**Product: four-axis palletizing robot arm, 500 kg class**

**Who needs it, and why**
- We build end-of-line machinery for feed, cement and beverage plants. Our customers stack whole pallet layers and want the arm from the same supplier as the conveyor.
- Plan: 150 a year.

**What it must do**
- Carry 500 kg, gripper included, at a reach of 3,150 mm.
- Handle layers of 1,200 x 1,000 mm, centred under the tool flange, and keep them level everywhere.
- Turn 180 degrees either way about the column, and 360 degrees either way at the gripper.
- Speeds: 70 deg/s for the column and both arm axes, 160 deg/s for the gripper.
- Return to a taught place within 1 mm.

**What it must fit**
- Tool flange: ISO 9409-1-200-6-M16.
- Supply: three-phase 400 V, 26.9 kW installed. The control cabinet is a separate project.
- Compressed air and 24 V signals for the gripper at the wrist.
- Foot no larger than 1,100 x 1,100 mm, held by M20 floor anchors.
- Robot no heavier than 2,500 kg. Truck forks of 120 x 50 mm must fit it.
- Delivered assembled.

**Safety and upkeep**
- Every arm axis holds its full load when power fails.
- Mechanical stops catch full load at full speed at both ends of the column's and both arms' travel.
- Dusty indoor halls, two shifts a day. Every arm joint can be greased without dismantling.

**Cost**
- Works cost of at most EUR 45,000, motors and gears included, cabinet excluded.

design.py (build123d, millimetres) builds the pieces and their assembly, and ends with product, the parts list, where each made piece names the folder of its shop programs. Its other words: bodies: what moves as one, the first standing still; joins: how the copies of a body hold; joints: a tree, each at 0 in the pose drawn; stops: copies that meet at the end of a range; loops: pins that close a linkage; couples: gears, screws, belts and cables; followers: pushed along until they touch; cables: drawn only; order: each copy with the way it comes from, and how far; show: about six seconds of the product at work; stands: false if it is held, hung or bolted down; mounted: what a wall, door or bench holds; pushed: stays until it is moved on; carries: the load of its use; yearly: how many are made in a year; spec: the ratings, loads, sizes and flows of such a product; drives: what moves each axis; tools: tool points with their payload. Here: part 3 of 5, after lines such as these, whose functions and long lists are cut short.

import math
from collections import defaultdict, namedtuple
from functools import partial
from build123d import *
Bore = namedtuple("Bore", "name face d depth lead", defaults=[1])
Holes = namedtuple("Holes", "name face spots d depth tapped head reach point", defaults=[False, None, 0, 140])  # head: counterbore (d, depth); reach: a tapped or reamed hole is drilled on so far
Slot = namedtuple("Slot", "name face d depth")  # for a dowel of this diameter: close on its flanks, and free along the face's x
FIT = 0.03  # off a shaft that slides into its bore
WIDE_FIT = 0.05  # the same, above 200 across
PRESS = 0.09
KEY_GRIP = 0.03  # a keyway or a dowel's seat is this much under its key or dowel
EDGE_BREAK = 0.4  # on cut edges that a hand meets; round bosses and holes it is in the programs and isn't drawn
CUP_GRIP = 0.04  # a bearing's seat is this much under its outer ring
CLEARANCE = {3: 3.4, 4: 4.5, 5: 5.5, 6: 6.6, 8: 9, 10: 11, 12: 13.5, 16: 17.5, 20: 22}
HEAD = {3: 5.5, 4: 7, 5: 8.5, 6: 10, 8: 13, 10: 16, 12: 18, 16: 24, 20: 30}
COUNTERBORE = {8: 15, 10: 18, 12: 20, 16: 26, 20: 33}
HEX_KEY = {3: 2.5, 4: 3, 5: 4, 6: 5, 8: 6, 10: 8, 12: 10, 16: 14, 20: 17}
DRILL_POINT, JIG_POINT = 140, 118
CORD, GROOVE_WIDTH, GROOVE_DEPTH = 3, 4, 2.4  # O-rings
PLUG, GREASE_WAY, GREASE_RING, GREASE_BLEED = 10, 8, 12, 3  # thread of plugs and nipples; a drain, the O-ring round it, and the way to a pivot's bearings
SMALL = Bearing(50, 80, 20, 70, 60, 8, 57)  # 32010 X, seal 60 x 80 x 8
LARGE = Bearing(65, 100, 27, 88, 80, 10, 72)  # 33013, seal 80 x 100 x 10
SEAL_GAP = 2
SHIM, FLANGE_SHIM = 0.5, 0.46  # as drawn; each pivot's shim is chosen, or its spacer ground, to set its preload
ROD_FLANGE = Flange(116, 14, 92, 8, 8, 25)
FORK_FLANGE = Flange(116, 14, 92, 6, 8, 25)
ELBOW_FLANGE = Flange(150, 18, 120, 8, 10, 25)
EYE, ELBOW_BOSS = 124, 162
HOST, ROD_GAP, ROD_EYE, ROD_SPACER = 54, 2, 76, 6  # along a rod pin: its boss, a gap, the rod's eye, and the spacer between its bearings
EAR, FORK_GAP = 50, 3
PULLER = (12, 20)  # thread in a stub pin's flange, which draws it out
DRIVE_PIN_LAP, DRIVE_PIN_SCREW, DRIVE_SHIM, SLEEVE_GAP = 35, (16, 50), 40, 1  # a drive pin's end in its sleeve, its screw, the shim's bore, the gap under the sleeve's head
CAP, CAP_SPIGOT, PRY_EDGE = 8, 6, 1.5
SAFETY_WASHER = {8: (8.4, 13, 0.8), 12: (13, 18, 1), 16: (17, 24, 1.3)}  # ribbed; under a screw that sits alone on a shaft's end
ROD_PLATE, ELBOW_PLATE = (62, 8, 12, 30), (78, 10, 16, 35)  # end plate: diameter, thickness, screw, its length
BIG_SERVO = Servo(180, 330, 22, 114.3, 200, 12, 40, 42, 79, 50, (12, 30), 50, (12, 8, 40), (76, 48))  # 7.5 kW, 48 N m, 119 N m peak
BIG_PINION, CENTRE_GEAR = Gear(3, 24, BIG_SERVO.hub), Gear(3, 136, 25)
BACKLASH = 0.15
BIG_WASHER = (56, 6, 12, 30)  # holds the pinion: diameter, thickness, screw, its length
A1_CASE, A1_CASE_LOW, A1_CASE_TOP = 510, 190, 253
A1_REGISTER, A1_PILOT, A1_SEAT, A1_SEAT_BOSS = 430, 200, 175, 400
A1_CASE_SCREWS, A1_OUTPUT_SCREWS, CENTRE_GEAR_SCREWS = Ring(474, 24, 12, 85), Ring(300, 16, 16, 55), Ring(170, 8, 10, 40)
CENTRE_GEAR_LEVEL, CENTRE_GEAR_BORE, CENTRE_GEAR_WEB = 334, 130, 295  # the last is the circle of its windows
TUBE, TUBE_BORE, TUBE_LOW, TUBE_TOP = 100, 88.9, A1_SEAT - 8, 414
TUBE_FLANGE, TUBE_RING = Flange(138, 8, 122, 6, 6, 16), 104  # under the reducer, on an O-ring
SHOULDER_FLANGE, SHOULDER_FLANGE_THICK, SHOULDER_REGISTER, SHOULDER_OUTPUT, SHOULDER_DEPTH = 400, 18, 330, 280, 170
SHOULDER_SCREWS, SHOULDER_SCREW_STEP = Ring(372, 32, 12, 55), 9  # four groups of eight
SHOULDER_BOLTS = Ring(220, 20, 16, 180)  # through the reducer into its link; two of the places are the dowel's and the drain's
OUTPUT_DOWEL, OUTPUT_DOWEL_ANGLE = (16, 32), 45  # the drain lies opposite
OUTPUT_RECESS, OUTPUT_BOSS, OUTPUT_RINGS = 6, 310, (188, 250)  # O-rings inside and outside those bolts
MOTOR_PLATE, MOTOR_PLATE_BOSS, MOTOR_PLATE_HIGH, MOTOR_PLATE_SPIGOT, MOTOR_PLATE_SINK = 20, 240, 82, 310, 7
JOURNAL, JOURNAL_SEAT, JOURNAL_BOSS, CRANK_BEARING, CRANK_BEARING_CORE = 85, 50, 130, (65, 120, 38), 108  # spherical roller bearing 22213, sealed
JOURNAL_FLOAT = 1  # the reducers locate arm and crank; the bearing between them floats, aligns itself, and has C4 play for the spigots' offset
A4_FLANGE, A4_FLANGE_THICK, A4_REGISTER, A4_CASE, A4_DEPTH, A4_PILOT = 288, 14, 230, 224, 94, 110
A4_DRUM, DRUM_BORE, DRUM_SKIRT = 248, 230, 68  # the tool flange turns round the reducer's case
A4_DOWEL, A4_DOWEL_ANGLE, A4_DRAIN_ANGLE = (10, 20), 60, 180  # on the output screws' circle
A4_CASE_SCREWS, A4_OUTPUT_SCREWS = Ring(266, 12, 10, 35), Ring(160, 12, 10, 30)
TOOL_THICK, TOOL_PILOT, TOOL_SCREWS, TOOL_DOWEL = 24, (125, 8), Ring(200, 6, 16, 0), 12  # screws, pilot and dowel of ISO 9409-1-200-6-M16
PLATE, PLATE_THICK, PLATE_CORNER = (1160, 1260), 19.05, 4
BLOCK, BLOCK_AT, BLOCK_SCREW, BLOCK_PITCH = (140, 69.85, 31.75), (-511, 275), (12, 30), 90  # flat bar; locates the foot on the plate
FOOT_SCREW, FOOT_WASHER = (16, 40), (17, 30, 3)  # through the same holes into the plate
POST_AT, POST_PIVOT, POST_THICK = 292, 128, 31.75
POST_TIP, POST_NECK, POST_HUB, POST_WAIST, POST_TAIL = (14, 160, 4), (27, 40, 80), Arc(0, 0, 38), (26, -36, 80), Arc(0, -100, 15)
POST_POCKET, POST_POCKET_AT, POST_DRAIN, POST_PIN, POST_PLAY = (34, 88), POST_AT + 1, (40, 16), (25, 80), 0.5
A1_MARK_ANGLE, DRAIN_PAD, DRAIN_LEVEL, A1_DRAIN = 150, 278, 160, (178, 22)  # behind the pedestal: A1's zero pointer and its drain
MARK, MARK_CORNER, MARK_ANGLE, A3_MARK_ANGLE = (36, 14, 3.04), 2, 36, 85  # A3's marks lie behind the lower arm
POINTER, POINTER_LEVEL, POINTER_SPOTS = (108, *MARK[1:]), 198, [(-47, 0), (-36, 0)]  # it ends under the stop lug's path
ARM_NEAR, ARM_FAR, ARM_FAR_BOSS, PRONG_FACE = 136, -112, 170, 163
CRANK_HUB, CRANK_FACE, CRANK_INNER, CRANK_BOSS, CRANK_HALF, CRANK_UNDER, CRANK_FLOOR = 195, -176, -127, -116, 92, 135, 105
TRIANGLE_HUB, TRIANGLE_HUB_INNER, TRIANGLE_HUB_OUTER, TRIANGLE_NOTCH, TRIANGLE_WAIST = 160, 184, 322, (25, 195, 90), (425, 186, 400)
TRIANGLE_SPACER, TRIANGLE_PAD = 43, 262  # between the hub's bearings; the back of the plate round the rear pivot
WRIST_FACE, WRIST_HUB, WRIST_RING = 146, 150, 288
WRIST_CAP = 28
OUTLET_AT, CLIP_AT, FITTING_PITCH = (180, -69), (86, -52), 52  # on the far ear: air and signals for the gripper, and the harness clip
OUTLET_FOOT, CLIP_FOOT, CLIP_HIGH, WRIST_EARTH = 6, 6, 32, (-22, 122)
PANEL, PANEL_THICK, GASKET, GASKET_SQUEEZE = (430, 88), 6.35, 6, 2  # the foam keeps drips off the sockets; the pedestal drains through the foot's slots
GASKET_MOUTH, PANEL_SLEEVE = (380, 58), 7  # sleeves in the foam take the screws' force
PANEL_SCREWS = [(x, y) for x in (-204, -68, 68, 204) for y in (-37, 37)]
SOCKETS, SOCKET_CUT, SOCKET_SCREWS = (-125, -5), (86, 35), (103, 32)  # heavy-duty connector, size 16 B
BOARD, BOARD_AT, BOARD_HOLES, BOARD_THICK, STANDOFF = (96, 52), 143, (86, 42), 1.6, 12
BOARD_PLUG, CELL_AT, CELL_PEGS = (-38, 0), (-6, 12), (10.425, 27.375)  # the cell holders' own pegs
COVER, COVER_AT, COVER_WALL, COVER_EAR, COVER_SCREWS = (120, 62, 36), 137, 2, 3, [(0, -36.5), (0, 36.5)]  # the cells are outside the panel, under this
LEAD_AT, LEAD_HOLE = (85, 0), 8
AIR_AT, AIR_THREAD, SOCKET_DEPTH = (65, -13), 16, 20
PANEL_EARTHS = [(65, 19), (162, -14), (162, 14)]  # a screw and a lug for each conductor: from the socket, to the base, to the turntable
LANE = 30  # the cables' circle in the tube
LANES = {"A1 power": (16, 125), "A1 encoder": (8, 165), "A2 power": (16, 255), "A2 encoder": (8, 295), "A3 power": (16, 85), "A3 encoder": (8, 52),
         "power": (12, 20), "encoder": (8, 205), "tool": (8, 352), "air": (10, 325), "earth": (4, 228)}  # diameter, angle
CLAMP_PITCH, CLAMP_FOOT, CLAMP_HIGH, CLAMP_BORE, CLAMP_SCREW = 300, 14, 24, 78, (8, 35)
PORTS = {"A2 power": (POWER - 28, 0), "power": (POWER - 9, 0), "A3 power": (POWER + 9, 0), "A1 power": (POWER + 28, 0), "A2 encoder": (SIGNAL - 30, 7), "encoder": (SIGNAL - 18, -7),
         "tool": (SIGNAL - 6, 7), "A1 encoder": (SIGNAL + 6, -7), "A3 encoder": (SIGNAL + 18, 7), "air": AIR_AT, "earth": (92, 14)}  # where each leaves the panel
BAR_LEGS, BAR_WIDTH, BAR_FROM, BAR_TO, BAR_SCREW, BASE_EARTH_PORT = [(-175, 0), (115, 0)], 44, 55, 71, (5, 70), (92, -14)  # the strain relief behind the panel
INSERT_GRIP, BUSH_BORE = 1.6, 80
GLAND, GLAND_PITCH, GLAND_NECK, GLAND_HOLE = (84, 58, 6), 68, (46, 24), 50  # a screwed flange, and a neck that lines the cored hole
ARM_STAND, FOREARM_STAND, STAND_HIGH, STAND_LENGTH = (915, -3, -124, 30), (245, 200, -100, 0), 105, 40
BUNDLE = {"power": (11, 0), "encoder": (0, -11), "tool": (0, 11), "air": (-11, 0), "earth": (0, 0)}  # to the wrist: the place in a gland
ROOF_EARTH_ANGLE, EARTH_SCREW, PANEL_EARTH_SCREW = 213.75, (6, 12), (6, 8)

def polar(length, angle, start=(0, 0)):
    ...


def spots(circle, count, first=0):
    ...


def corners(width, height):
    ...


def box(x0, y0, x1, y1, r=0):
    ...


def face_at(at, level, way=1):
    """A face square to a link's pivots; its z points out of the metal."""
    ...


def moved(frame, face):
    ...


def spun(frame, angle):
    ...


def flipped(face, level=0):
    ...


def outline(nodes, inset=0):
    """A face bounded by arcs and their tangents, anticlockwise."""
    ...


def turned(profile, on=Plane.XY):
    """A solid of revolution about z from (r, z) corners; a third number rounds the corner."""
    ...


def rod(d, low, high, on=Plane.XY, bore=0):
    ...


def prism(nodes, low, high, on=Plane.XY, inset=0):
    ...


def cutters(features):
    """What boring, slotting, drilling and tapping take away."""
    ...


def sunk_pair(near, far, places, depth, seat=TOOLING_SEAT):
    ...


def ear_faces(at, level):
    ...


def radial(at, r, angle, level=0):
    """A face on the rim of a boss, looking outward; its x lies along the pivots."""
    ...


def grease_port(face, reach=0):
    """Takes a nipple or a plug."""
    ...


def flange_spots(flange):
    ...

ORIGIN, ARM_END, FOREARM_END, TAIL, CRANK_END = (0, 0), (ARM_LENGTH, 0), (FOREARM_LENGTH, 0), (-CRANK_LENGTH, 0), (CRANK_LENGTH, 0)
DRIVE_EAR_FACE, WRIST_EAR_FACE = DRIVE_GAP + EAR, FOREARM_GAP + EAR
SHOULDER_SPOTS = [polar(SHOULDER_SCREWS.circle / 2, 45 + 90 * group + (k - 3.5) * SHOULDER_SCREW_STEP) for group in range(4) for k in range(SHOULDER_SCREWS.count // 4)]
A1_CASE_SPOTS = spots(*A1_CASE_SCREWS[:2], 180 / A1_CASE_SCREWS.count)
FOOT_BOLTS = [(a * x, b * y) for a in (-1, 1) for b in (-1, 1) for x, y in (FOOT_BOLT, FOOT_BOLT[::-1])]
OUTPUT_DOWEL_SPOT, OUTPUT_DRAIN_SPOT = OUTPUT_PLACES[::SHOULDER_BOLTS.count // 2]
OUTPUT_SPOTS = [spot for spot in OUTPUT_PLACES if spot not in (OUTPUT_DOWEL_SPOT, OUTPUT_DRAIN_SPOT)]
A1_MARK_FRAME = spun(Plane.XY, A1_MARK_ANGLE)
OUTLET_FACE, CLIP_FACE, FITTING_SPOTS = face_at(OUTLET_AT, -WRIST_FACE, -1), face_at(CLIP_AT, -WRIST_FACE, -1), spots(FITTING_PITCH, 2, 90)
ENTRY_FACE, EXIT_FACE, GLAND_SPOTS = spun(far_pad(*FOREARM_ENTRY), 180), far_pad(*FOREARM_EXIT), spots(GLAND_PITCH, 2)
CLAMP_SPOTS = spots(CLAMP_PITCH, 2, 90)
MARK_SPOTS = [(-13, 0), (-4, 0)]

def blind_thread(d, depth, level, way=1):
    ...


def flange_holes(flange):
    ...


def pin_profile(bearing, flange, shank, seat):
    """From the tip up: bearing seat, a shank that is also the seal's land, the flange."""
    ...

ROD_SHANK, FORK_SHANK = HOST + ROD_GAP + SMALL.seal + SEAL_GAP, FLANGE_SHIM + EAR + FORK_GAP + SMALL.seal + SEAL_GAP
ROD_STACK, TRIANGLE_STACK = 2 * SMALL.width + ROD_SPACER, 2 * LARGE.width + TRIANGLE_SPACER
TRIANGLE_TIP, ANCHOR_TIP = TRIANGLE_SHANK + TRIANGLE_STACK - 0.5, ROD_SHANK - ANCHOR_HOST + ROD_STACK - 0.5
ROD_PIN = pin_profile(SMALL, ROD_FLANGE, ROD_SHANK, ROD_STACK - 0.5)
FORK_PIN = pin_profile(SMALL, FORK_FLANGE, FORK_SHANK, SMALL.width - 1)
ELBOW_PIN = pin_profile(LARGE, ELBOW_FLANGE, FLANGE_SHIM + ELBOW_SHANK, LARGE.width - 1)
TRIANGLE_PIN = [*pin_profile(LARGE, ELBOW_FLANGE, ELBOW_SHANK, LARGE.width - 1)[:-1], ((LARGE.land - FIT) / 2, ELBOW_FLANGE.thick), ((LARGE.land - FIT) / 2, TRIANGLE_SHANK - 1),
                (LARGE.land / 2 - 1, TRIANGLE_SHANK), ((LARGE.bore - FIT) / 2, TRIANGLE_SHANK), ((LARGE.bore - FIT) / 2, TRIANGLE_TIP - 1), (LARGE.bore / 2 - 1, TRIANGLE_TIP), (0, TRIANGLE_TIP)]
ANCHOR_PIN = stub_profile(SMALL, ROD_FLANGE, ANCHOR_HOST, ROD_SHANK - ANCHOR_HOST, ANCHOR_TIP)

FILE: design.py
ROD_PIN_THREAD, ANCHOR_PIN_THREAD = blind_thread(ROD_PLATE[2], 26, ROD_PIN[0][1], -1), blind_thread(ROD_PLATE[2], 26, ANCHOR_TIP)
TRIANGLE_PIN_THREAD = blind_thread(ELBOW_PLATE[2], 34, TRIANGLE_TIP)
FORK_PIN_THREAD, ELBOW_PIN_THREAD = blind_thread(*PULLER, FORK_FLANGE.thick), blind_thread(*PULLER, ELBOW_FLANGE.thick)

# The drive rod pulls with up to 52 kN. Its pins run through both ears, and a sleeve that floats in the second ear is screwed to the pin's end
# over a shim: the bearings' thrust is shut in pin and sleeve, and the fork takes none of it
DRIVE_SHANK = EAR + FORK_GAP + SMALL.seal + SEAL_GAP
DRIVE_PIN = pin_profile(SMALL, FORK_FLANGE, DRIVE_SHANK, 2 * (DRIVE_EAR_FACE - DRIVE_SHANK) + DRIVE_PIN_LAP)
DRIVE_PIN_THREAD = blind_thread(DRIVE_PIN_SCREW[0], 30, DRIVE_PIN[0][1], -1)
SLEEVE_FLOOR, SLEEVE_LAND, SLEEVE_RIM = DRIVE_PIN_LAP + SHIM - DRIVE_SHANK, (SMALL.land - FIT) / 2, FORK_FLANGE.d / 2
DRIVE_SLEEVE = [(0, SLEEVE_FLOOR), (SMALL.bore / 2, SLEEVE_FLOOR), (SMALL.bore / 2, 0.5 - DRIVE_SHANK), (SMALL.bore / 2 + 0.5, -DRIVE_SHANK), (SLEEVE_LAND - 1, -DRIVE_SHANK), (SLEEVE_LAND, 1 - DRIVE_SHANK),
                (SLEEVE_LAND, SLEEVE_GAP), (SLEEVE_RIM - 0.5, SLEEVE_GAP), (SLEEVE_RIM, SLEEVE_GAP + 0.5), (SLEEVE_RIM, FORK_FLANGE.thick - 1), (SLEEVE_RIM - 1, FORK_FLANGE.thick), (0, FORK_FLANGE.thick)]
SLEEVE_HOLE = Holes("end screw", face_at(ORIGIN, FORK_FLANGE.thick), [ORIGIN], CLEARANCE[DRIVE_PIN_SCREW[0]], FORK_FLANGE.thick - SLEEVE_FLOOR + 1, head=(COUNTERBORE[DRIVE_PIN_SCREW[0]], 18))


def machined(profile, *features):
    with BuildPart() as part:
        revolve(Plane.XZ * outline([(*p, 0) for p in profile]), Axis.Z)
        if features:
            add(cutters(features), mode=Mode.SUBTRACT)
    return part.part


def make_rod_pin():
    return machined(ROD_PIN, flange_holes(ROD_FLANGE), ROD_PIN_THREAD)


def make_anchor_pin():
    return machined(ANCHOR_PIN, flange_holes(ROD_FLANGE), ANCHOR_PIN_THREAD)


def make_fork_pin():
    return machined(FORK_PIN, flange_holes(FORK_FLANGE), FORK_PIN_THREAD)


def make_drive_pin():
    return machined(DRIVE_PIN, flange_holes(FORK_FLANGE), DRIVE_PIN_THREAD)


def make_drive_sleeve():
    return machined(DRIVE_SLEEVE, SLEEVE_HOLE)


def make_elbow_pin():
    return machined(ELBOW_PIN, flange_holes(ELBOW_FLANGE), ELBOW_PIN_THREAD)


def make_triangle_pin():
    return machined(TRIANGLE_PIN, flange_holes(ELBOW_FLANGE), TRIANGLE_PIN_THREAD)


def shim_outline(bearing, flange):
    """It lies under a pin's flange."""
    with BuildSketch() as sketch:
        Circle(flange.d / 2 - 0.5)
        Circle(bearing.land / 2 + 0.25, mode=Mode.SUBTRACT)
        with Locations(*flange_spots(flange)):
            Circle(CLEARANCE[flange.screw] / 2, mode=Mode.SUBTRACT)
    return sketch.sketch.face()


def make_fork_shim():
    with BuildPart() as part:
        extrude(shim_outline(SMALL, FORK_FLANGE), FLANGE_SHIM)
    return part.part


def make_elbow_shim():
    with BuildPart() as part:
        extrude(shim_outline(LARGE, ELBOW_FLANGE), FLANGE_SHIM)
    return part.part


def ring_profile(outer, bore, length, edge=0.5):
    return [(bore / 2, 0), (outer / 2 - edge, 0), (outer / 2, edge), (outer / 2, length - edge), (outer / 2 - edge, length), (bore / 2, length)]


def spacer_profile(bearing, length, stock=0):
    """A ring that stands on the small faces of two cones, clear of their cages; stock is left on its ends for grinding."""
    r, rim, edge = (bearing.bore + 0.2) / 2, bearing.abutment / 2, 0.5
    return [(r, edge), (r + edge + stock, -stock), (rim - edge - stock, -stock), (rim, edge), (rim, length - edge), (rim - edge - stock, length + stock), (r, length + stock)]


def washer_profile(washer):
    return ring_profile(washer[0], CLEARANCE[washer[2]], washer[1])


def cap_profile(d, bearing):
    """A plain disc whose spigot is pressed into the bearing's seat; a blade under its rim lifts it out."""
    r = (bearing.outer - CUP_GRIP + PRESS) / 2
    return [(0, 2), (r - 5, 2), (r - 5, -CAP_SPIGOT), (r - 0.8, -CAP_SPIGOT), (r, 0.8 - CAP_SPIGOT), (r, 0), (d / 2 - PRY_EDGE, 0), (d / 2, PRY_EDGE), (d / 2, CAP - 1), (d / 2 - 1, CAP), (0, CAP)]


ROD_END_PLATE, ELBOW_END_PLATE = washer_profile(ROD_PLATE), washer_profile(ELBOW_PLATE)
BIG_PINION_WASHER = washer_profile(BIG_WASHER)
ROD_CAP, ELBOW_CAP = cap_profile(EYE, SMALL), cap_profile(TRIANGLE_HUB, LARGE)
CAP_GRIP = (FORK_FLANGE.d - PRESS) / 2
WRIST_CAP_CUP = [(0, FORK_FLANGE.thick + 4), (CAP_GRIP, FORK_FLANGE.thick + 4), (CAP_GRIP, 1), (CAP_GRIP + 1, 0), (WRIST_HUB / 2 - PRY_EDGE, 0), (WRIST_HUB / 2, PRY_EDGE),
                 (WRIST_HUB / 2, WRIST_CAP - 2), (WRIST_HUB / 2 - 2, WRIST_CAP), (0, WRIST_CAP)]
JOURNAL_COLLAR, JOURNAL_TIP, JOURNAL_END = ARM_FAR - CRANK_BOSS - JOURNAL_FLOAT, ARM_FAR - CRANK_BOSS + CRANK_BEARING[2] + JOURNAL_FLOAT, (CRANK_BEARING[0] - FIT) / 2
CRANK_JOURNAL = [(0, -JOURNAL_SEAT), (JOURNAL / 2 - 1, -JOURNAL_SEAT), ((JOURNAL + PRESS) / 2, 1 - JOURNAL_SEAT), ((JOURNAL + PRESS) / 2, 0), (JOURNAL / 2 + 3.5, 0), (JOURNAL / 2 + 3.5, JOURNAL_COLLAR),
                 (JOURNAL_END, JOURNAL_COLLAR), (JOURNAL_END, JOURNAL_TIP - 1), (JOURNAL_END - 1, JOURNAL_TIP), (0, JOURNAL_TIP)]
TUBE_LENGTH, TUBE_WALL = TUBE_TOP - TUBE_LOW, (TUBE - FIT) / 2
CABLE_TUBE = [(TUBE_BORE / 2, -TUBE_LENGTH), (TUBE_WALL - 1.5, -TUBE_LENGTH), (TUBE_WALL, 1.5 - TUBE_LENGTH), (TUBE_WALL, 0), (TUBE_FLANGE.d / 2 - 0.5, 0), (TUBE_FLANGE.d / 2, 0.5),
              (TUBE_FLANGE.d / 2, TUBE_FLANGE.thick - 0.5), (TUBE_FLANGE.d / 2 - 0.5, TUBE_FLANGE.thick), (TUBE_BORE / 2, TUBE_FLANGE.thick)]
TUBE_HOLES = Holes("flange holes", face_at(ORIGIN, TUBE_FLANGE.thick), flange_spots(TUBE_FLANGE), CLEARANCE[TUBE_FLANGE.screw], TUBE_FLANGE.thick + 1)

TOOL_FLANGE = [(0, 6), (A4_PILOT / 2, 6), (A4_PILOT / 2, 1), (A4_PILOT / 2 + 1, 0), (DRUM_BORE / 2, 0), (DRUM_BORE / 2, 1 - DRUM_SKIRT), (DRUM_BORE / 2 + 1, -DRUM_SKIRT),
               (A4_DRUM / 2 - 1, -DRUM_SKIRT), (A4_DRUM / 2, 1 - DRUM_SKIRT), (A4_DRUM / 2, TOOL_THICK - 1), (A4_DRUM / 2 - 1, TOOL_THICK),
               (TOOL_PILOT[0] / 2 + 1, TOOL_THICK), (TOOL_PILOT[0] / 2, TOOL_THICK - 1), (TOOL_PILOT[0] / 2, TOOL_THICK - TOOL_PILOT[1]), (0, TOOL_THICK - TOOL_PILOT[1])]
TOOL_FACE = face_at(ORIGIN, TOOL_THICK)
A4_OUTPUT_SPOTS = spots(*A4_OUTPUT_SCREWS[:2], 15)
A4_DOWEL_SPOT, A4_DRAIN_SPOT = (polar(A4_OUTPUT_SCREWS.circle / 2, angle) for angle in (A4_DOWEL_ANGLE, A4_DRAIN_ANGLE))
A4_DRAIN_FACE, DRUM_MARK = radial(ORIGIN, A4_DRUM / 2, A4_DRAIN_ANGLE, TOOL_THICK / 2), spun(radial(ORIGIN, A4_DRUM / 2, 90, MARK[0] / 2 + 2 - DRUM_SKIRT), 180)
TOOL_FLANGE_CUTS = [
    Holes("reducer screws", TOOL_FACE, A4_OUTPUT_SPOTS, CLEARANCE[A4_OUTPUT_SCREWS.screw], TOOL_THICK + 1, head=(COUNTERBORE[A4_OUTPUT_SCREWS.screw], 11)),
    Holes("tool screws", TOOL_FACE, spots(*TOOL_SCREWS[:2], 30), TOOL_SCREWS.screw, TOOL_THICK + 4, True),
    Holes("dowel hole", TOOL_FACE, [polar(TOOL_SCREWS.circle / 2, 0)], TOOL_DOWEL, TOOL_THICK + 1),
    Slot("dowel slot", spun(face_at(A4_DOWEL_SPOT, 0, -1), -A4_DOWEL_ANGLE), A4_DOWEL[0], A4_DOWEL[1] / 2 + 2),
    Holes("grease way", face_at(A4_DRAIN_SPOT, 0, -1), [ORIGIN], GREASE_WAY, TOOL_THICK / 2, point=JIG_POINT),
    grease_port(A4_DRAIN_FACE, (A4_DRUM - A4_OUTPUT_SCREWS.circle) / 2 + 2),
    Holes("mark screws", DRUM_MARK, MARK_SPOTS, 4, (A4_DRUM - DRUM_BORE) / 2 + 2, True),
]


def make_rod_spacer():
    return machined(spacer_profile(SMALL, ROD_SPACER))


def make_triangle_spacer():
    return machined(spacer_profile(LARGE, TRIANGLE_SPACER))


def make_rod_end_plate():
    return machined(ROD_END_PLATE)


def make_elbow_end_plate():
    return machined(ELBOW_END_PLATE)


def make_pinion_washer():
    return machined(BIG_PINION_WASHER)


def make_rod_cap():
    return machined(ROD_CAP)


def make_elbow_cap():
    return machined(ELBOW_CAP)


def make_wrist_cap():
    return machined(WRIST_CAP_CUP)


def make_crank_journal():
    return machined(CRANK_JOURNAL)


def make_cable_tube():
    return machined(CABLE_TUBE, TUBE_HOLES)


def make_tool_flange():
    return machined(TOOL_FLANGE, *TOOL_FLANGE_CUTS)


def gear_outline(gear):
    """Involute teeth of 20 degrees, one of them on +x."""
    pitch = gear.module * gear.teeth / 2
    base, tip, root = pitch * math.cos(math.radians(20)), pitch + gear.module, pitch - 1.25 * gear.module
    involute = lambda r: math.sqrt(max(r / base, 1) ** 2 - 1) - math.acos(min(base / r, 1))
    half = lambda r: math.degrees((math.pi * gear.module / 2 - BACKLASH) / (2 * pitch) + involute(pitch) - involute(r))
    start, step = max(base, root), 360 / gear.teeth
    flank = [start, (start + tip) / 2, tip]
    edges = []
    for k in range(gear.teeth):
        at = lambda r, side, tooth=k: Vector(*polar(r, tooth * step + side * half(r)))
        edges += [Edge.make_three_point_arc(*[at(r, -1) for r in flank]), Edge.make_three_point_arc(at(tip, -1), at(tip, 0), at(tip, 1)),
                  Edge.make_three_point_arc(*[at(r, 1) for r in flank[::-1]]), Edge.make_three_point_arc(at(root, 1), at(root, 0, k + 0.5), at(root, -1, k + 1))]
        if start > root:
            edges += [Edge.make_line(at(root, side), at(start, side)) for side in (-1, 1)]
    return Face(Wire(edges))


def keyway_top(servo):
    return servo.shaft / 2 + 3.3  # DIN 6885


def keyed_bore(servo):
    return [rod(servo.shaft, 0, servo.hub + 1), prism(box(0, -servo.key[0] / 2, keyway_top(servo), servo.key[0] / 2), 0, servo.hub + 1)]


def make_pinion():
    with BuildPart() as part:
        extrude(gear_outline(BIG_PINION), BIG_PINION.width, dir=(0, 0, 1))
        add(keyed_bore(BIG_SERVO), mode=Mode.SUBTRACT)
    return part.part


CENTRE_GEAR_FACE = face_at(ORIGIN, CENTRE_GEAR.width)
CENTRE_GEAR_WINDOWS = (spots(CENTRE_GEAR_WEB, 6), 70)
CENTRE_GEAR_CUTS = [
    *sunk_pair(CENTRE_GEAR.width, 0, spots(CENTRE_GEAR_WEB, 6, 30), CENTRE_GEAR.width / 2),
    Bore("pilot", CENTRE_GEAR_FACE, CENTRE_GEAR_BORE, CENTRE_GEAR.width + 1),
    Holes("screws", CENTRE_GEAR_FACE, spots(*CENTRE_GEAR_SCREWS[:2]), CLEARANCE[CENTRE_GEAR_SCREWS.screw], CENTRE_GEAR.width + 1),
]


def make_centre_gear():
    with BuildPart() as part:
        extrude(gear_outline(CENTRE_GEAR), CENTRE_GEAR.width, dir=(0, 0, 1))
        add(cutters(CENTRE_GEAR_CUTS), mode=Mode.SUBTRACT)
        with Locations(CENTRE_GEAR_FACE), Locations(*CENTRE_GEAR_WINDOWS[0]):
            Hole(CENTRE_GEAR_WINDOWS[1] / 2)
    return part.part


BLOCK_PLACES = [(BLOCK_AT[0], way * BLOCK_AT[1]) for way in (-1, 1)]
BLOCK_SPOTS = [(-BLOCK_PITCH / 2, 0), (BLOCK_PITCH / 2, 0)]
PLATE_FACE = face_at(ORIGIN, PLATE_THICK)
PLATE_CUTS = [Holes("foot screws", PLATE_FACE, FOOT_BOLTS, FOOT_SCREW[0], PLATE_THICK + 5, True),
              Holes("block screws", PLATE_FACE, [(x, y + along) for x, y in BLOCK_PLACES for along, _ in BLOCK_SPOTS], BLOCK_SCREW[0], PLATE_THICK + 4, True)]
BLOCK_CUTS = [Holes("screws", face_at(ORIGIN, BLOCK[2]), BLOCK_SPOTS, CLEARANCE[BLOCK_SCREW[0]], BLOCK[2] + 1, head=(COUNTERBORE[BLOCK_SCREW[0]], 17))]
POST_SIDE = [POST_TAIL, POST_WAIST, POST_HUB, POST_NECK, POST_TIP, *[(-x, y, r) for x, y, r in (POST_TIP, POST_NECK)], POST_HUB, (-POST_WAIST[0], *POST_WAIST[1:])]
POST_TOP = face_at(ORIGIN, POST_THICK / 2)
POST_CUTS = [Bore("pivot", POST_TOP, POST_PIN[0] + POST_PLAY, POST_THICK + 1)]


def rectangle(size, corner):
    return outline(box(-size[0] / 2, -size[1] / 2, size[0] / 2, size[1] / 2, corner))


def block(size, features, corner=0):
    with BuildPart() as part:
        extrude(rectangle(size, corner), size[2], dir=(0, 0, 1))
        add(cutters(features), mode=Mode.SUBTRACT)
    return part.part


def make_shipping_plate():
    with BuildPart() as part:
        add(block((*PLATE, PLATE_THICK), PLATE_CUTS, PLATE_CORNER))
        chamfer(part.faces().sort_by(Axis.Z)[-1].outer_wire().edges(), EDGE_BREAK)
    return part.part


def make_locating_block():
    return block(BLOCK, BLOCK_CUTS)


def make_index_post():
    with BuildPart() as part:
        extrude(outline(POST_SIDE), POST_THICK / 2, both=True)
        add(cutters(POST_CUTS), mode=Mode.SUBTRACT)
    return part.part


TICK_LENGTH, TICK_DEPTH = 14, 0.3


def tick(size):
    """From and to, along a mark."""
    return size[0] / 2 - 1 - TICK_LENGTH, size[0] / 2 - 1


def mark(size, screw_spots):
    start, end = tick(size)
    with BuildPart() as part:
        add(block(size, [Holes("screws", face_at(ORIGIN, size[2]), screw_spots, CLEARANCE[4], size[2] + 1)], MARK_CORNER))
        add(prism(box(start, -0.15, end, 0.15), size[2] - TICK_DEPTH, size[2] + 1), mode=Mode.SUBTRACT)
    return part.part


def make_zero_mark():
    return mark(MARK, MARK_SPOTS)


def make_zero_pointer():
    return mark(POINTER, POINTER_SPOTS)


PANEL_TOP = face_at(ORIGIN, PANEL_THICK)
PANEL_CORNER, STANDOFF_D = 5, 4.2
SOCKET_WINDOWS = [box(x - SOCKET_CUT[0] / 2, -SOCKET_CUT[1] / 2, x + SOCKET_CUT[0] / 2, SOCKET_CUT[1] / 2, 2) for x in SOCKETS]
STANDOFF_SPOTS = [(BOARD_AT + x, y) for x, y in corners(*BOARD_HOLES)]
PANEL_CUTS = [
    Holes("panel screws", PANEL_TOP, PANEL_SCREWS, CLEARANCE[5], PANEL_THICK + 1),
    Holes("socket screws", PANEL_TOP, [(at + x, y) for at in SOCKETS for x, y in corners(*SOCKET_SCREWS)], 4, PANEL_THICK + 2, True),
    Holes("standoffs", PANEL_TOP, STANDOFF_SPOTS, STANDOFF_D, PANEL_THICK + 1),
    Holes("air inlet", PANEL_TOP, [AIR_AT], AIR_THREAD + 0.5, PANEL_THICK + 1),
    Holes("earth screws", PANEL_TOP, PANEL_EARTHS, EARTH_SCREW[0], PANEL_THICK + 2, True),
    Holes("bar screws", PANEL_TOP, BAR_LEGS, BAR_SCREW[0], PANEL_THICK + 2, True),
    Holes("cover screws", PANEL_TOP, [(COVER_AT + x, y) for x, y in COVER_SCREWS], 4, PANEL_THICK + 2, True),
    Holes("battery lead", PANEL_TOP, [LEAD_AT], LEAD_HOLE, PANEL_THICK + 1),
]
GASKET_WINDOW = box(-GASKET_MOUTH[0] / 2, -GASKET_MOUTH[1] / 2, GASKET_MOUTH[0] / 2, GASKET_MOUTH[1] / 2, 10)


def make_connector_panel():
    with BuildPart() as part:
        add(block((*PANEL, PANEL_THICK), PANEL_CUTS, PANEL_CORNER))
        add([prism(window, -1, PANEL_THICK + 1) for window in SOCKET_WINDOWS], mode=Mode.SUBTRACT)
    return part.part


def make_panel_gasket():
    with BuildPart() as part:
        add(block((*PANEL, GASKET), [Holes("sleeves", face_at(ORIGIN, GASKET), PANEL_SCREWS, PANEL_SLEEVE, GASKET + 1)], PANEL_CORNER))
        add(prism(GASKET_WINDOW, -1, GASKET + 1), mode=Mode.SUBTRACT)
    return part.part


def make_battery_board():
    pegs = [(CELL_AT[0] + x, way * CELL_AT[1]) for x in CELL_PEGS for way in (1, -1)]
    return block((*BOARD, BOARD_THICK), [Holes("screws and pegs", face_at(ORIGIN, BOARD_THICK), corners(*BOARD_HOLES) + pegs, 3.2, BOARD_THICK + 1)])


# ======== Bought parts, to their catalogue sizes inside
def make_screw(d, length):
    """ISO 4762."""
    r, head = d / 2, HEAD[d] / 2
    with BuildPart() as part:
        add(turned([(0, -length), (r - 0.5, -length), (r, 0.5 - length), (r, 0), (head, 0), (head, 0.9 * d), (0.88 * head, d), (0, d)]))
        with BuildSketch(Plane.XY.offset(d)):
            RegularPolygon(HEX_KEY[d] / 2, 6, major_radius=False)
        extrude(amount=-0.55 * d, mode=Mode.SUBTRACT)
    return part.part


def make_washer(bore, outer, thick):
    return rod(outer, 0, thick, bore=bore)


def make_plug():
    with BuildPart() as part:
        add(turned([(0, -8), (PLUG / 2, -8), (PLUG / 2, 0), (8, 0), (8, 4), (7, 5), (0, 5)]))
        with BuildSketch(Plane.XY.offset(5)):
            RegularPolygon(2.5, 6, major_radius=False)
        extrude(amount=-5, mode=Mode.SUBTRACT)
    return part.part


def make_set_screw(d, length, key):
    with BuildPart() as part:
        add(turned([(0, -length), (d / 2 - 0.5, -length), (d / 2, 0.5 - length), (d / 2, 0), (0, 0)]))
        with BuildSketch():
            RegularPolygon(key / 2, 6, major_radius=False)
        extrude(amount=-4, mode=Mode.SUBTRACT)
    return part.part


def make_nipple():
    """DIN 71412 A; its taper thread tightens before the hexagon seats."""
    with BuildPart() as part:
        add(turned([(0, -5.5), (PLUG / 2, -5.5), (PLUG / 2, 2), (2.4, 4), (2.4, 7), (3.25, 8.5), (2.2, 11), (0, 11)]))
        with BuildSketch(Plane.XY.offset(1)):
            RegularPolygon(5.5, 6, major_radius=False)
        extrude(amount=3.5)
    return part.part


def make_relief_valve():
    """A sprung pin in a taper-threaded body, drawn shut."""
    with BuildPart() as part:
        add(turned([(0, -5.5), (PLUG / 2, -5.5), (PLUG / 2, 2), (2, 4), (2, 6), (0, 6)]))
        with BuildSketch(Plane.XY.offset(1)):
            RegularPolygon(5.5, 6, major_radius=False)
        extrude(amount=4)
    return part.part


def make_dowel(d, length):
    return turned([(0, 0), *ring_profile(d, 0, length, d / 10)[1:]])


def make_cone(b):
    """A tapered roller bearing's inner ring with its rollers; z = 0 is its back face."""
    r, wide = b.bore / 2, (b.outer - b.bore) / 2
    return turned([(r + 1, 0), (r + 0.8 * wide, 0), (r + 0.6 * wide, b.width), (r + 0.5, b.width), (r, b.width - 0.5), (r, 1)])


def make_cup(b):
    r, wide, rim = b.bore / 2 + 0.05, (b.outer - b.bore) / 2, b.outer / 2
    return turned([(r + 0.8 * wide, 0), (rim - 0.5, 0), (rim, 0.5), (rim, b.width - 1), (rim - 1, b.width), (r + 0.6 * wide, b.width)])


def make_lip_seal(bore, outer, width, preload=0.3):
    r, rim = bore / 2, outer / 2
    return turned([(r + 1, 0), (rim, 0), (rim, width), (rim - 2.5, width), (rim - 2.5, 2.5), (r + 3, 2.5), (r + 3, width - 1), (r - preload, width - 2), (r - preload, width - 3.5), (r + 1, 2.5)])


def make_o_ring(bore):
    with BuildPart() as part:
        Torus((bore + CORD) / 2, CORD / 2)
    return part.part


def o_ring_groove(bore, face):
    """In a face whose z points out of the metal."""
    return rod(bore + CORD + GROOVE_WIDTH, -GROOVE_DEPTH, 1, face, bore + CORD - GROOVE_WIDTH)


def make_roller_ring(inner):
    bore, outer, width = CRANK_BEARING
    middle, roller = (bore + outer) / 2, 0.25 * (outer - bore)
    with BuildPart() as part:
        add(turned(ring_profile(middle - 0.1, bore, width) if inner else ring_profile(outer, middle, width, 1)))
        with Locations((0, 0, 0.28 * width), (0, 0, 0.72 * width)):
            Torus(middle / 2, roller / 2 - 0.05 * inner, mode=Mode.ADD if inner else Mode.SUBTRACT)  # the two rows of rollers
        if not inner:  # grease enters by a groove and three holes between the rows
            holes = [Holes("grease holes", radial(ORIGIN, outer / 2, angle, width / 2), [ORIGIN], 2, (outer - middle) / 2 + 1) for angle in (0, 120, 240)]
            add([rod(outer + 1, width / 2 - 3, width / 2 + 3, bore=outer - 3), *cutters(holes)], mode=Mode.SUBTRACT)
    return part.part


def make_key(servo, under=0):
    wide, high, length = servo.key[0] - under, *servo.key[1:]
    return prism(box(-length / 2, -wide / 2, length / 2, wide / 2, wide / 2 - 0.01), 0, high)


def key_place(servo):
    return Plane((keyway_top(servo) - 0.3 - servo.key[1], 0, servo.hub / 2 - servo.reach), x_dir=(0, 0, 1), z_dir=(1, 0, 0))


def servo_levels(s):
    """Along a servo from its flange: the end of the winding room, and of the stator housing."""
    return round(0.72 * s.length) - 24, round(0.72 * s.length)


def servo_section(s):
    a, b = s.side / 2, round(s.circle / 2 / math.sqrt(2) - HEAD[s.screw] / 2 - 4)
    return [(x * c - y * n, x * n + y * c, r) for c, n in ((1, 0), (0, 1), (-1, 0), (0, -1)) for x, y, r in ((a, b, 6), (b, b, 12), (b, a, 6))]


def servo_bearing_levels(s):
    return (4, servo_levels(s)[0] + 4)


def power_plug(s):
    """The mouth of the motor's angled plug, which looks toward the flange."""
    return Plane((0, -round(0.72 * s.side), round(0.42 * s.length)), x_dir=(1, 0, 0), z_dir=(0, 0, -1))


def encoder_plug(s):
    return Plane((0, -s.encoder[0] / 2 - 22, s.length + s.encoder[1] / 2), x_dir=(1, 0, 0), z_dir=(0, -1, 0))


def motor_ring(s):
    return round(s.pilot) + 4


def make_servo_housing(s):
    room, end = servo_levels(s)
    plug = power_plug(s)
    with BuildPart() as part:
        add(prism(box(-s.side / 2, -s.side / 2, s.side / 2, s.side / 2, s.side / 7), 0, s.flange))
        add([prism(servo_section(s), s.flange, end), turned(ring_profile(s.pilot - FIT, 0, 5, 1), Plane.XY.offset(-4))])
        for level in s.seams:
            add(rod(2 * s.side, level - 1, level + 1) - prism(servo_section(s), level - 2, level + 2, inset=1), mode=Mode.SUBTRACT)
        add(turned([(0, -70), (13, -70), (17, -66), (17, -22), (19, -22), (19, -4), (14, 0), (0, 0)], plug))
        add(rod(30, s.side / 2 - 2, -plug.origin.Y, Plane((0, 0, plug.origin.Z + 50), x_dir=(1, 0, 0), z_dir=(0, -1, 0))))
        add([rod(0.78 * s.side, s.flange + 8, room), rod(s.seat + 1, -5, end + 1), *[rod(s.seat + 30, z, z + 16) for z in servo_bearing_levels(s)]], mode=Mode.SUBTRACT)
        add([*cutters([Holes("screws", face_at(ORIGIN, s.flange), spots(s.circle, 4, 45), CLEARANCE[s.screw], s.flange + 1)]), o_ring_groove(motor_ring(s), flipped(Plane.XY))], mode=Mode.SUBTRACT)
    return part.part


def make_servo_winding(s):
    return rod(0.78 * s.side, s.flange + 12, servo_levels(s)[0] - 4, bore=0.52 * s.side)


def make_servo_bearing(s):
    return rod(s.seat + 30, 0, 16, bore=s.seat)


def shaft_thread(s):
    return blind_thread(*s.tap, 0.5 - s.reach, -1)


def make_servo_rotor(s):
    room, end = servo_levels(s)
    r, seat, magnets, disc = (s.shaft - FIT) / 2, s.seat / 2 - 0.025, 0.255 * s.side, 0.33 * s.side
    shoulder, tip = s.hub - s.reach, 0.5 - s.reach
    with BuildPart() as part:
        add(turned([(0, tip), (r - 1, tip), (r, tip + 1), (r, shoulder), (seat, shoulder), (seat, s.flange + 20), (magnets, s.flange + 20), (magnets, room - 12), (seat, room - 12),
                    (seat, end + 8), (disc, end + 8), (disc, end + 14), (8, end + 14), (8, s.length + 10), (24, s.length + 10), (24, s.length + 12), (0, s.length + 12)]))
        add([make_key(s, KEY_GRIP).moved(key_place(s).location), *cutters([shaft_thread(s)])], mode=Mode.SUBTRACT)
    return part.part


def make_servo_brake(s):
    end = servo_levels(s)[1]
    with BuildPart() as part:
        extrude(Plane.XY.offset(end) * outline(servo_section(s)), s.length - end, dir=(0, 0, 1))
        fillet(part.edges().group_by(Axis.Z)[-1], 5)
        add([rod(0.7 * s.side, end + 7.7, end + 14.3), rod(s.seat + 4, end - 1, end + 8), rod(20, end, s.length + 1)], mode=Mode.SUBTRACT)
    return part.part


def make_servo_encoder(s):
    r, top = s.encoder[0] / 2, s.length + s.encoder[1]
    with BuildPart() as part:
        add(turned([(0, s.length + 13), (26, s.length + 13), (26, s.length), (r, s.length), (r, top, 8), (0, top)]))
        add(turned([(0, -26), (9, -26), (9, -12), (11, -12), (11, -2), (8, 0), (0, 0)], encoder_plug(s)))
    return part.part


Reducer = namedtuple("Reducer", "case carrier collar race bearings seal case_holes carrier_holes rings carrier_rings")
BEARING_SECTION, SEAL_SECTION, COLLAR, TUBE_SEAT = 24, 10, 12, face_at(ORIGIN, TUBE_LOW, -1)
GEAR_SLEEVE = [(53, 220), (74.95, 220), (74.95, 310), (96, 310), (96, CENTRE_GEAR_LEVEL), ((CENTRE_GEAR_BORE - FIT) / 2, CENTRE_GEAR_LEVEL), ((CENTRE_GEAR_BORE - FIT) / 2, 349), (64, 350), (53, 350)]
A1_DRAIN_SEAT, A4_DRAIN_SEAT = moved(A1_MARK_FRAME, face_at(A1_DRAIN, A1_SEAT, -1)), face_at(A4_DRAIN_SPOT, A4_DEPTH)
SHOULDER_OUTPUT_FACE = face_at(ORIGIN, -SHOULDER_DEPTH, -1)
A1_REDUCER = Reducer(
    [(195, A1_CASE_LOW), (A1_CASE / 2 - 1, A1_CASE_LOW), (A1_CASE / 2, A1_CASE_LOW + 1), (A1_CASE / 2, A1_CASE_TOP), ((A1_REGISTER - WIDE_FIT) / 2, A1_CASE_TOP),
     ((A1_REGISTER - WIDE_FIT) / 2, A1_CASE_TOP + 19), (A1_REGISTER / 2 - 1, A1_CASE_TOP + 20), (208, A1_CASE_TOP + 20), (208, 298), (195, 298)],
    [(TUBE / 2, TUBE_LOW), (A1_PILOT / 2 - 1, TUBE_LOW), ((A1_PILOT - FIT) / 2, TUBE_LOW + 1), ((A1_PILOT - FIT) / 2, A1_SEAT), (194.95, A1_SEAT), (194.95, 300), (75, 300), (75, 215), (TUBE / 2, 215)],
    (162, 250), 195, (208, 268), 192,
    Holes("case", face_at(ORIGIN, A1_CASE_TOP), A1_CASE_SPOTS, CLEARANCE[A1_CASE_SCREWS.screw], A1_CASE_TOP - A1_CASE_LOW + 1),
    [Holes("output", face_at(ORIGIN, A1_SEAT, -1), spots(*A1_OUTPUT_SCREWS[:2]), A1_OUTPUT_SCREWS.screw, 30, True), Holes("tube", TUBE_SEAT, TUBE_HOLES.spots, TUBE_FLANGE.screw, 11, True),
     Holes("grease way", A1_DRAIN_SEAT, [ORIGIN], GREASE_WAY, 126)],
    [(440, face_at(ORIGIN, A1_CASE_TOP))], [(TUBE_RING, TUBE_SEAT), (GREASE_RING, A1_DRAIN_SEAT)])
SHOULDER_REDUCER = Reducer(
    [(140, -155), (160, -155), (163, -152), (163, -30), ((SHOULDER_REGISTER - WIDE_FIT) / 2, -28), ((SHOULDER_REGISTER - WIDE_FIT) / 2, 0), (SHOULDER_FLANGE / 2, 0), (SHOULDER_FLANGE / 2, SHOULDER_FLANGE_THICK),
     (MOTOR_PLATE_SPIGOT / 2, SHOULDER_FLANGE_THICK), (MOTOR_PLATE_SPIGOT / 2, 8), (140, 8)],
    [(0, -SHOULDER_DEPTH), (139, -SHOULDER_DEPTH), (139.95, 1 - SHOULDER_DEPTH), (139.95, 6), (50, 6), (50, -8), (20, -8), (18, -10), (18, -80), (0, -80)],
    None, 140, (-138, -58), -153,
    Holes("case", face_at(ORIGIN, SHOULDER_FLANGE_THICK), SHOULDER_SPOTS, CLEARANCE[SHOULDER_SCREWS.screw], SHOULDER_FLANGE_THICK + 1),
    [Holes("output", face_at(ORIGIN, 6), OUTPUT_SPOTS, CLEARANCE[SHOULDER_BOLTS.screw], SHOULDER_DEPTH + 7, head=(COUNTERBORE[SHOULDER_BOLTS.screw], 20)),
     Holes("dowel", face_at(OUTPUT_DOWEL_SPOT, -SHOULDER_DEPTH, -1), [ORIGIN], OUTPUT_DOWEL[0] - KEY_GRIP, OUTPUT_DOWEL[1] / 2),
     Holes("grease way", face_at(ORIGIN, 6), [OUTPUT_DRAIN_SPOT], GREASE_WAY, SHOULDER_DEPTH + 7)],
    [(340, flipped(Plane.XY)), (340, face_at(ORIGIN, SHOULDER_FLANGE_THICK))], [(bore, SHOULDER_OUTPUT_FACE) for bore in OUTPUT_RINGS])
A4_REDUCER = Reducer(
    [(96, -10), (A4_REGISTER / 2 - 1, -10), ((A4_REGISTER - WIDE_FIT) / 2, -9), ((A4_REGISTER - WIDE_FIT) / 2, 0), (A4_FLANGE / 2, 0), (A4_FLANGE / 2, A4_FLANGE_THICK), (A4_CASE / 2, A4_FLANGE_THICK),
     (A4_CASE / 2, A4_DEPTH - 2), (96, A4_DEPTH - 2)],
    [(0, 60), (17, 60), (17, 26), (19, 24), (38, 24), (38, -8), (95.95, -8), (95.95, A4_DEPTH), ((A4_PILOT - FIT) / 2, A4_DEPTH), ((A4_PILOT - FIT) / 2, A4_DEPTH + 4), (A4_PILOT / 2 - 1, A4_DEPTH + 5), (0, A4_DEPTH + 5)],
    None, 96, (2, 52), 80,
    Holes("case", face_at(ORIGIN, A4_FLANGE_THICK), spots(*A4_CASE_SCREWS[:2], 15), CLEARANCE[A4_CASE_SCREWS.screw], A4_FLANGE_THICK + 1),
    [Holes("output", face_at(ORIGIN, A4_DEPTH), A4_OUTPUT_SPOTS, A4_OUTPUT_SCREWS.screw, 20, True),
     Holes("dowel", face_at(A4_DOWEL_SPOT, A4_DEPTH), [ORIGIN], A4_DOWEL[0] - KEY_GRIP, A4_DOWEL[1] / 2), Holes("grease way", A4_DRAIN_SEAT, [ORIGIN], GREASE_WAY, A4_DEPTH + 9)],
    [(238, flipped(Plane.XY))], [(GREASE_RING, A4_DRAIN_SEAT)])
GEAR_SEAT_HOLES = Holes("centre gear", face_at(ORIGIN, CENTRE_GEAR_LEVEL), spots(*CENTRE_GEAR_SCREWS[:2]), CENTRE_GEAR_SCREWS.screw, 19, True)


def make_main_bearing(reducer):
    return rod(2 * reducer.race + 18, 0, BEARING_SECTION, bore=2 * reducer.race - 18)


def make_reducer_seal(reducer):
    return make_lip_seal(2 * reducer.race - 0.1, 2 * reducer.race + 18, SEAL_SECTION, 1)


def make_reducer_case(reducer):
    with BuildPart() as part:
        add(turned(reducer.case))
        add([rod(2 * reducer.race + 18, z, z + wide) for z, wide in [*[(z, BEARING_SECTION) for z in reducer.bearings], (reducer.seal, SEAL_SECTION)]], mode=Mode.SUBTRACT)
        add([*cutters([reducer.case_holes]), *[o_ring_groove(*ring) for ring in reducer.rings]], mode=Mode.SUBTRACT)
    return part.part


def make_reducer_carrier(reducer):
    with BuildPart() as part:
        add(turned(reducer.carrier))
        add([rod(2 * reducer.race + 2, z - 0.05, z + BEARING_SECTION + 0.05, bore=2 * reducer.race - 18.1) for z in reducer.bearings], mode=Mode.SUBTRACT)
        add([*cutters(reducer.carrier_holes), *[o_ring_groove(*ring) for ring in reducer.carrier_rings]], mode=Mode.SUBTRACT)
        if reducer.collar:
            d, z = reducer.collar
            add(rod(d + 0.1, z - 0.05, z + COLLAR + 0.05), mode=Mode.SUBTRACT)
    return part.part


def make_input_gear(size, servo):
    """Keyed on the motor's shaft, it reaches into the reducer and drives its spur gears; z = 0 at the shaft's end."""
    gear, hub, shank = size.gear, size.hub / 2, size.shank / 2
    with BuildPart() as part:
        add(turned([(0, gear.width - size.length), (shank, gear.width - size.length), (shank, -12), (hub, -6), (hub, servo.hub), (0, servo.hub)]))
        extrude(Plane.XY.offset(-size.length) * gear_outline(gear), gear.width, dir=(0, 0, 1))
        add([*keyed_bore(servo), rod(CLEARANCE[servo.tap[0]], -size.length - 1, 1)], mode=Mode.SUBTRACT)
    return part.part


def make_gear_sleeve():
    d, z = A1_REDUCER.collar
    with BuildPart() as part:
        add([machined(GEAR_SLEEVE, GEAR_SEAT_HOLES), rod(d, z, z + COLLAR, bore=d - 14)])
    return part.part


def make_buffer(d, high, thread=10, length=16):
    return turned([(0, -length), (thread / 2, -length), (thread / 2, 0), (d / 2, 0), (d / 2, high, 4), (0, high)])


def make_socket():
    """A heavy-duty bulkhead housing with its insert; z = 0 on the panel."""
    with BuildPart() as part:
        add(block((114, 43, 5), [Holes("screws", face_at(ORIGIN, 5), corners(*SOCKET_SCREWS), CLEARANCE[4], 6)], 4))
        add([prism(box(-46, -21, 46, 21, 4), 5, 29), prism(box(-39, -16, 39, 16, 2), -SOCKET_DEPTH, 0)])
        add(prism(box(-40, -16, 40, 16, 2), 14, 30), mode=Mode.SUBTRACT)
        add([rod(3, 13, 26, face_at((x, y), 0)) for x in range(-28, 29, 14) for y in (-7, 7)])
    return part.part


def make_standoff():
    return rod(STANDOFF_D, 0, STANDOFF, bore=3)


def make_air_nut():
    with BuildPart() as part:
        with BuildSketch():
            RegularPolygon(12, 6, major_radius=False)
            Circle(AIR_THREAD / 2, mode=Mode.SUBTRACT)
        extrude(amount=8)
    return part.part


def make_air_inlet():
    with BuildPart() as part:
        add(turned([(3.5, -SOCKET_DEPTH), (AIR_THREAD / 2, -SOCKET_DEPTH), (AIR_THREAD / 2, 0), (8.5, 0), (8.5, 24), (3.5, 24)]))
        add(prism([(*p, 0) for p in spots(22, 6, 30)], 0, 7) - rod(7, -1, 8))
    return part.part


def make_harness_clamp():
    with BuildPart() as part:
        add([prism(box(-11, -CLAMP_PITCH / 2 - 11, 11, CLAMP_PITCH / 2 + 11, 10), CLAMP_FOOT, CLAMP_FOOT + 6), rod(CLAMP_BORE + 16, CLAMP_FOOT, CLAMP_HIGH)])
        add([rod(18, 0, CLAMP_FOOT, face_at(spot, 0)) for spot in CLAMP_SPOTS])
        with Locations(*CLAMP_SPOTS):
            Hole(CLEARANCE[CLAMP_SCREW[0]] / 2)
        Hole(CLAMP_BORE / 2)
    return part.part


def pierced(body, ways):
    """With a hole for each cable: ways are its name and its place."""
    with BuildPart() as part:
        add(body)
        for name, place in ways:
            with Locations(place):
                Hole(LANES[name][0] / 2)
    return part.part


def make_clamp_insert():
    return pierced(turned(ring_profile(CLAMP_BORE + INSERT_GRIP, 0, CLAMP_HIGH - CLAMP_FOOT)), [(name, polar(LANE, angle)) for name, (d, angle) in LANES.items()])


def make_gland():
    """Split, so that it closes round leads that have their plugs; z = 0 on its pad."""
    d, length = GLAND_NECK
    with BuildPart() as part:
        add(block(GLAND, [Holes("screws", face_at(ORIGIN, GLAND[2]), GLAND_SPOTS, CLEARANCE[5], GLAND[2] + 1)], 10))
        add(turned(ring_profile(d, 0, length + 2, 2), Plane.XY.offset(-length)))
    return pierced(part.part, BUNDLE.items())


def make_cable_bush():
    """It keeps the harness off the edge of the cable tube."""
    r, bore = (TUBE_BORE + 0.8) / 2, BUSH_BORE / 2
    return turned([(bore, -12), (r - 1, -12), (r, -11), (r, 0), (r + 5, 0), (r + 5, 4), (bore, 4, 3)])


def make_strain_relief_bar():
    """z = 0 on the panel's outside."""
    (left, _), (right, _) = BAR_LEGS
    with BuildPart() as part:
        add(pierced(prism(box(left - 8, -BAR_WIDTH / 2, right + 8, BAR_WIDTH / 2, 6), -BAR_TO, -BAR_FROM), [*PORTS.items(), ("earth", BASE_EARTH_PORT)]))
        add([rod(12, -BAR_FROM, -PANEL_THICK, face_at(leg, 0)) for leg in BAR_LEGS])
        with Locations(*BAR_LEGS):
            Hole(CLEARANCE[BAR_SCREW[0]] / 2)
    return part.part


def make_battery_cover():
    long, wide, high = COVER
    with BuildPart() as part:
        add(block((20, wide + 20, COVER_EAR), [Holes("screws", face_at(ORIGIN, COVER_EAR), COVER_SCREWS, CLEARANCE[4], COVER_EAR + 1)], 4))
        extrude(rectangle(COVER, 4), high, dir=(0, 0, 1))
        extrude(rectangle((long - 2 * COVER_WALL, wide - 2 * COVER_WALL), 2), high - COVER_WALL, dir=(0, 0, 1), mode=Mode.SUBTRACT)
    return part.part

def make_lead_grommet():
    r = LEAD_HOLE / 2 + 0.2
    return turned([(1.5, -PANEL_THICK - 1), (r, -PANEL_THICK - 1), (r, 0), (r + 1.5, 0), (r + 1.5, 1.5), (1.5, 1.5)])


CLIP_WAY = Plane((-8, 0, CLIP_HIGH), x_dir=(0, 0, -1), z_dir=(1, 0, 0))
STAND_WAY = Plane((-STAND_LENGTH / 2, 0, STAND_HIGH), x_dir=(0, 0, -1), z_dir=(1, 0, 0))


def fitting_foot(length, thick):
    return block((length, FITTING_PITCH + 12, thick), [Holes("screws", face_at(ORIGIN, thick), FITTING_SPOTS, CLEARANCE[5], thick + 1)], 4)


def make_harness_clip():
    with BuildPart() as part:
        add([fitting_foot(16, CLIP_FOOT), pierced(prism(box(-19, -19, CLIP_HIGH - 1, 19, 5), 0, 16), BUNDLE.items()).moved(CLIP_WAY.location)])
    return part.part


def make_harness_stand():
    with BuildPart() as part:
        add([fitting_foot(STAND_LENGTH, CLIP_FOOT), prism(box(-STAND_LENGTH / 2 + 4, -12, STAND_LENGTH / 2 - 4, 12, 3), 1, STAND_HIGH - 18)])
        add(pierced(prism(box(-19, -19, 19, 19, 5), 0, STAND_LENGTH), BUNDLE.items()).moved(STAND_WAY.location))
    return part.part


def make_earth_lug():
    with BuildPart() as part:
        add([rod(12, 0, 1), prism(box(0, -3, 20, 3), 0, 1), prism(box(11, -3, 20, 3), 1, 6)])
        Hole(3.2)
    return part.part


def make_tool_outlet():
    """An air coupling and a signal socket in one block; hose and cable enter at -x."""
    with BuildPart() as part:
        add([fitting_foot(44, OUTLET_FOOT), prism(box(-22, -20, 22, 20, 4), 1, 30)])
        add([rod(15, 21, 40, Plane((0, y, 15), x_dir=(0, 1, 0), z_dir=(1, 0, 0))) for y in (-9, 9)])
        add(rod(7, -23, 41, Plane((0, 9, 15), x_dir=(0, 1, 0), z_dir=(1, 0, 0))), mode=Mode.SUBTRACT)
    return part.part


# ======== Where every copy stands, on which body, and how it gets there
places, bodies, joins = defaultdict(list), defaultdict(list, base=[]), []


def link(at, angle, level=0):
    return Plane((at[0], -level, at[1] + PLATE_THICK), x_dir=(polar(1, angle)[0], 0, polar(1, angle)[1]), z_dir=(0, -1, 0))


def xyz(v):
    return [round(c, 4) for c in v]


def copy(name, body, frame):
    places[name].append(frame.location)
    bodies[body].append(f"{name}-{len(places[name])}")
    return bodies[body][-1]


def put(what, frame, travel):
    """A step of assembly: it comes down the frame's z."""
    return {"put": what if isinstance(what, list) else [what], "from": xyz(frame.z_dir), "travel": travel}


def fit(name, body, frame, travel, pressed_in=None):
    step = put(copy(name, body, frame), frame, travel)
    if pressed_in:
        joins.append([step["put"][0], pressed_in, "press"])
    return step


def last(name):
    return f"{name}-{len(places[name])}"


def screws(d, length, body, face, where, room=20):
    return put([copy(f"Screw M{d}x{length}", body, moved(face, face_at(spot, 0))) for spot in where], face, length + room)


def group(name, steps, frame, travel):
    return [{"group": name, "steps": steps}, put(f"@{name}", frame, travel)]


def first(name, body, frame):
    return {"put": [copy(name, body, frame)]}


def o_ring(bore, body, face):
    return fit(f"O ring {bore}", body, face.offset(-GROOVE_DEPTH / 2), 40)


def plugs(body, face, where):
    return put([copy("Grease plug", body, moved(face, face_at(spot, 0))) for spot in where], face, 30)


def nipple(body, face):
    return fit("Grease nipple", body, face, 25)


def relief(body, face):
    return fit("Relief valve", body, face, 20)


def drain(body, face):
    return fit("Drain plug", body, face, 20)


def bearing(size, housing, outer_body, inner_body, face, depth):
    """A tapered roller bearing whose back face lies that deep under the mouth of its seat."""
    name, seat = "Small" if size is SMALL else "Large", flipped(face, -depth)
    rings = [copy(f"{name} bearing cup", outer_body, seat), copy(f"{name} bearing cone", inner_body, seat)]
    joins.append([rings[0], housing, "press"])
    return put(rings, face, depth + size.width + 10)


def sealed_bearing(size, housing, outer_body, inner_body, face):
    """The seal's lip looks outward: it keeps dirt out, and lifts to let old grease pass."""
    steps = [bearing(size, housing, outer_body, inner_body, face, size.seal + SEAL_GAP)]
    seal = copy("Small lip seal" if size is SMALL else "Large lip seal", outer_body, face.offset(-size.seal))
    joins.append([seal, housing, "press"])
    return [*steps, put(seal, face, 20)]


def flanged_pin(name, flange, body, face, travel):
    sunk = face.offset(flange.thick - flange.screw - 0.5)
    return [fit(name, body, face, travel), screws(flange.screw, flange.length, body, sunk, flange_spots(flange))]


def shimmed_pin(kind, flange, body, face, travel):
    return [fit(f"{kind} shim", body, face, 15), *flanged_pin(f"{kind} pin", flange, body, face.offset(FLANGE_SHIM), travel)]


def end_screw(d, length, body, face):
    """The one screw that draws a part onto a shaft's end."""
    return [fit(f"Safety washer {d}", body, face, 30), screws(d, length, body, face.offset(SAFETY_WASHER[d][2]), [ORIGIN])]


def end_plate(name, plate, body, face):
    _, thick, d, length = plate
    return [fit(name, body, face, 40), *end_screw(d, length, body, face.offset(thick))]


def drive_pin(body, frame, at):
    """From the far side, through both ears and the rod's eye."""
    near, far = (moved(frame, face) for face in ear_faces(at, DRIVE_EAR_FACE))
    sleeve = [first("Drive sleeve", body, near), fit("Drive shim", body, flipped(near, SLEEVE_FLOOR), DRIVE_PIN_LAP + 10)]
    return [*flanged_pin("Drive pin", FORK_FLANGE, body, far, 2 * DRIVE_EAR_FACE), *group(f"{body} sleeve", sleeve, near, DRIVE_SHANK + 20),
            *end_screw(*DRIVE_PIN_SCREW, body, moved(near, SLEEVE_HOLE.face).offset(-SLEEVE_HOLE.head[1]))]


def rod_eye(housing, body, host_body, pin_face):
    """The sealed bearing in a levelling rod's eye, for a pin that comes through this face of its boss."""
    return sealed_bearing(SMALL, housing, body, host_body, pin_face.offset(-HOST - ROD_GAP))


def rod_closure(housing, body, host_body, pin_face):
    """With the pin in the eye, spacer and second bearing are threaded onto it."""
    between, end, outer = (flipped(pin_face, -level) for level in (ROD_SHANK + SMALL.width, ROD_SHANK + ROD_STACK, HOST + ROD_GAP + ROD_EYE))
    return [fit("Rod spacer", host_body, between, 60),
            bearing(SMALL, housing, body, host_body, outer, HOST + ROD_GAP + ROD_EYE - ROD_SHANK - ROD_STACK),
            *end_plate("Rod end plate", ROD_PLATE, host_body, end), fit("Rod cap", body, outer, 20, housing)]


def pinion(body, tip):
    return [put(copy("Large pinion", body, flipped(tip)), tip, BIG_PINION.width + 10), *end_plate("Large pinion washer", BIG_WASHER, body, tip)]


def input_gear(kind, size, servo):
    return lambda body, tip: [put(copy(f"{kind} reducer shaft", body, flipped(tip)), tip, servo.hub + 10), *end_screw(servo.tap[0], size.screw_length, body, tip.offset(size.length))]
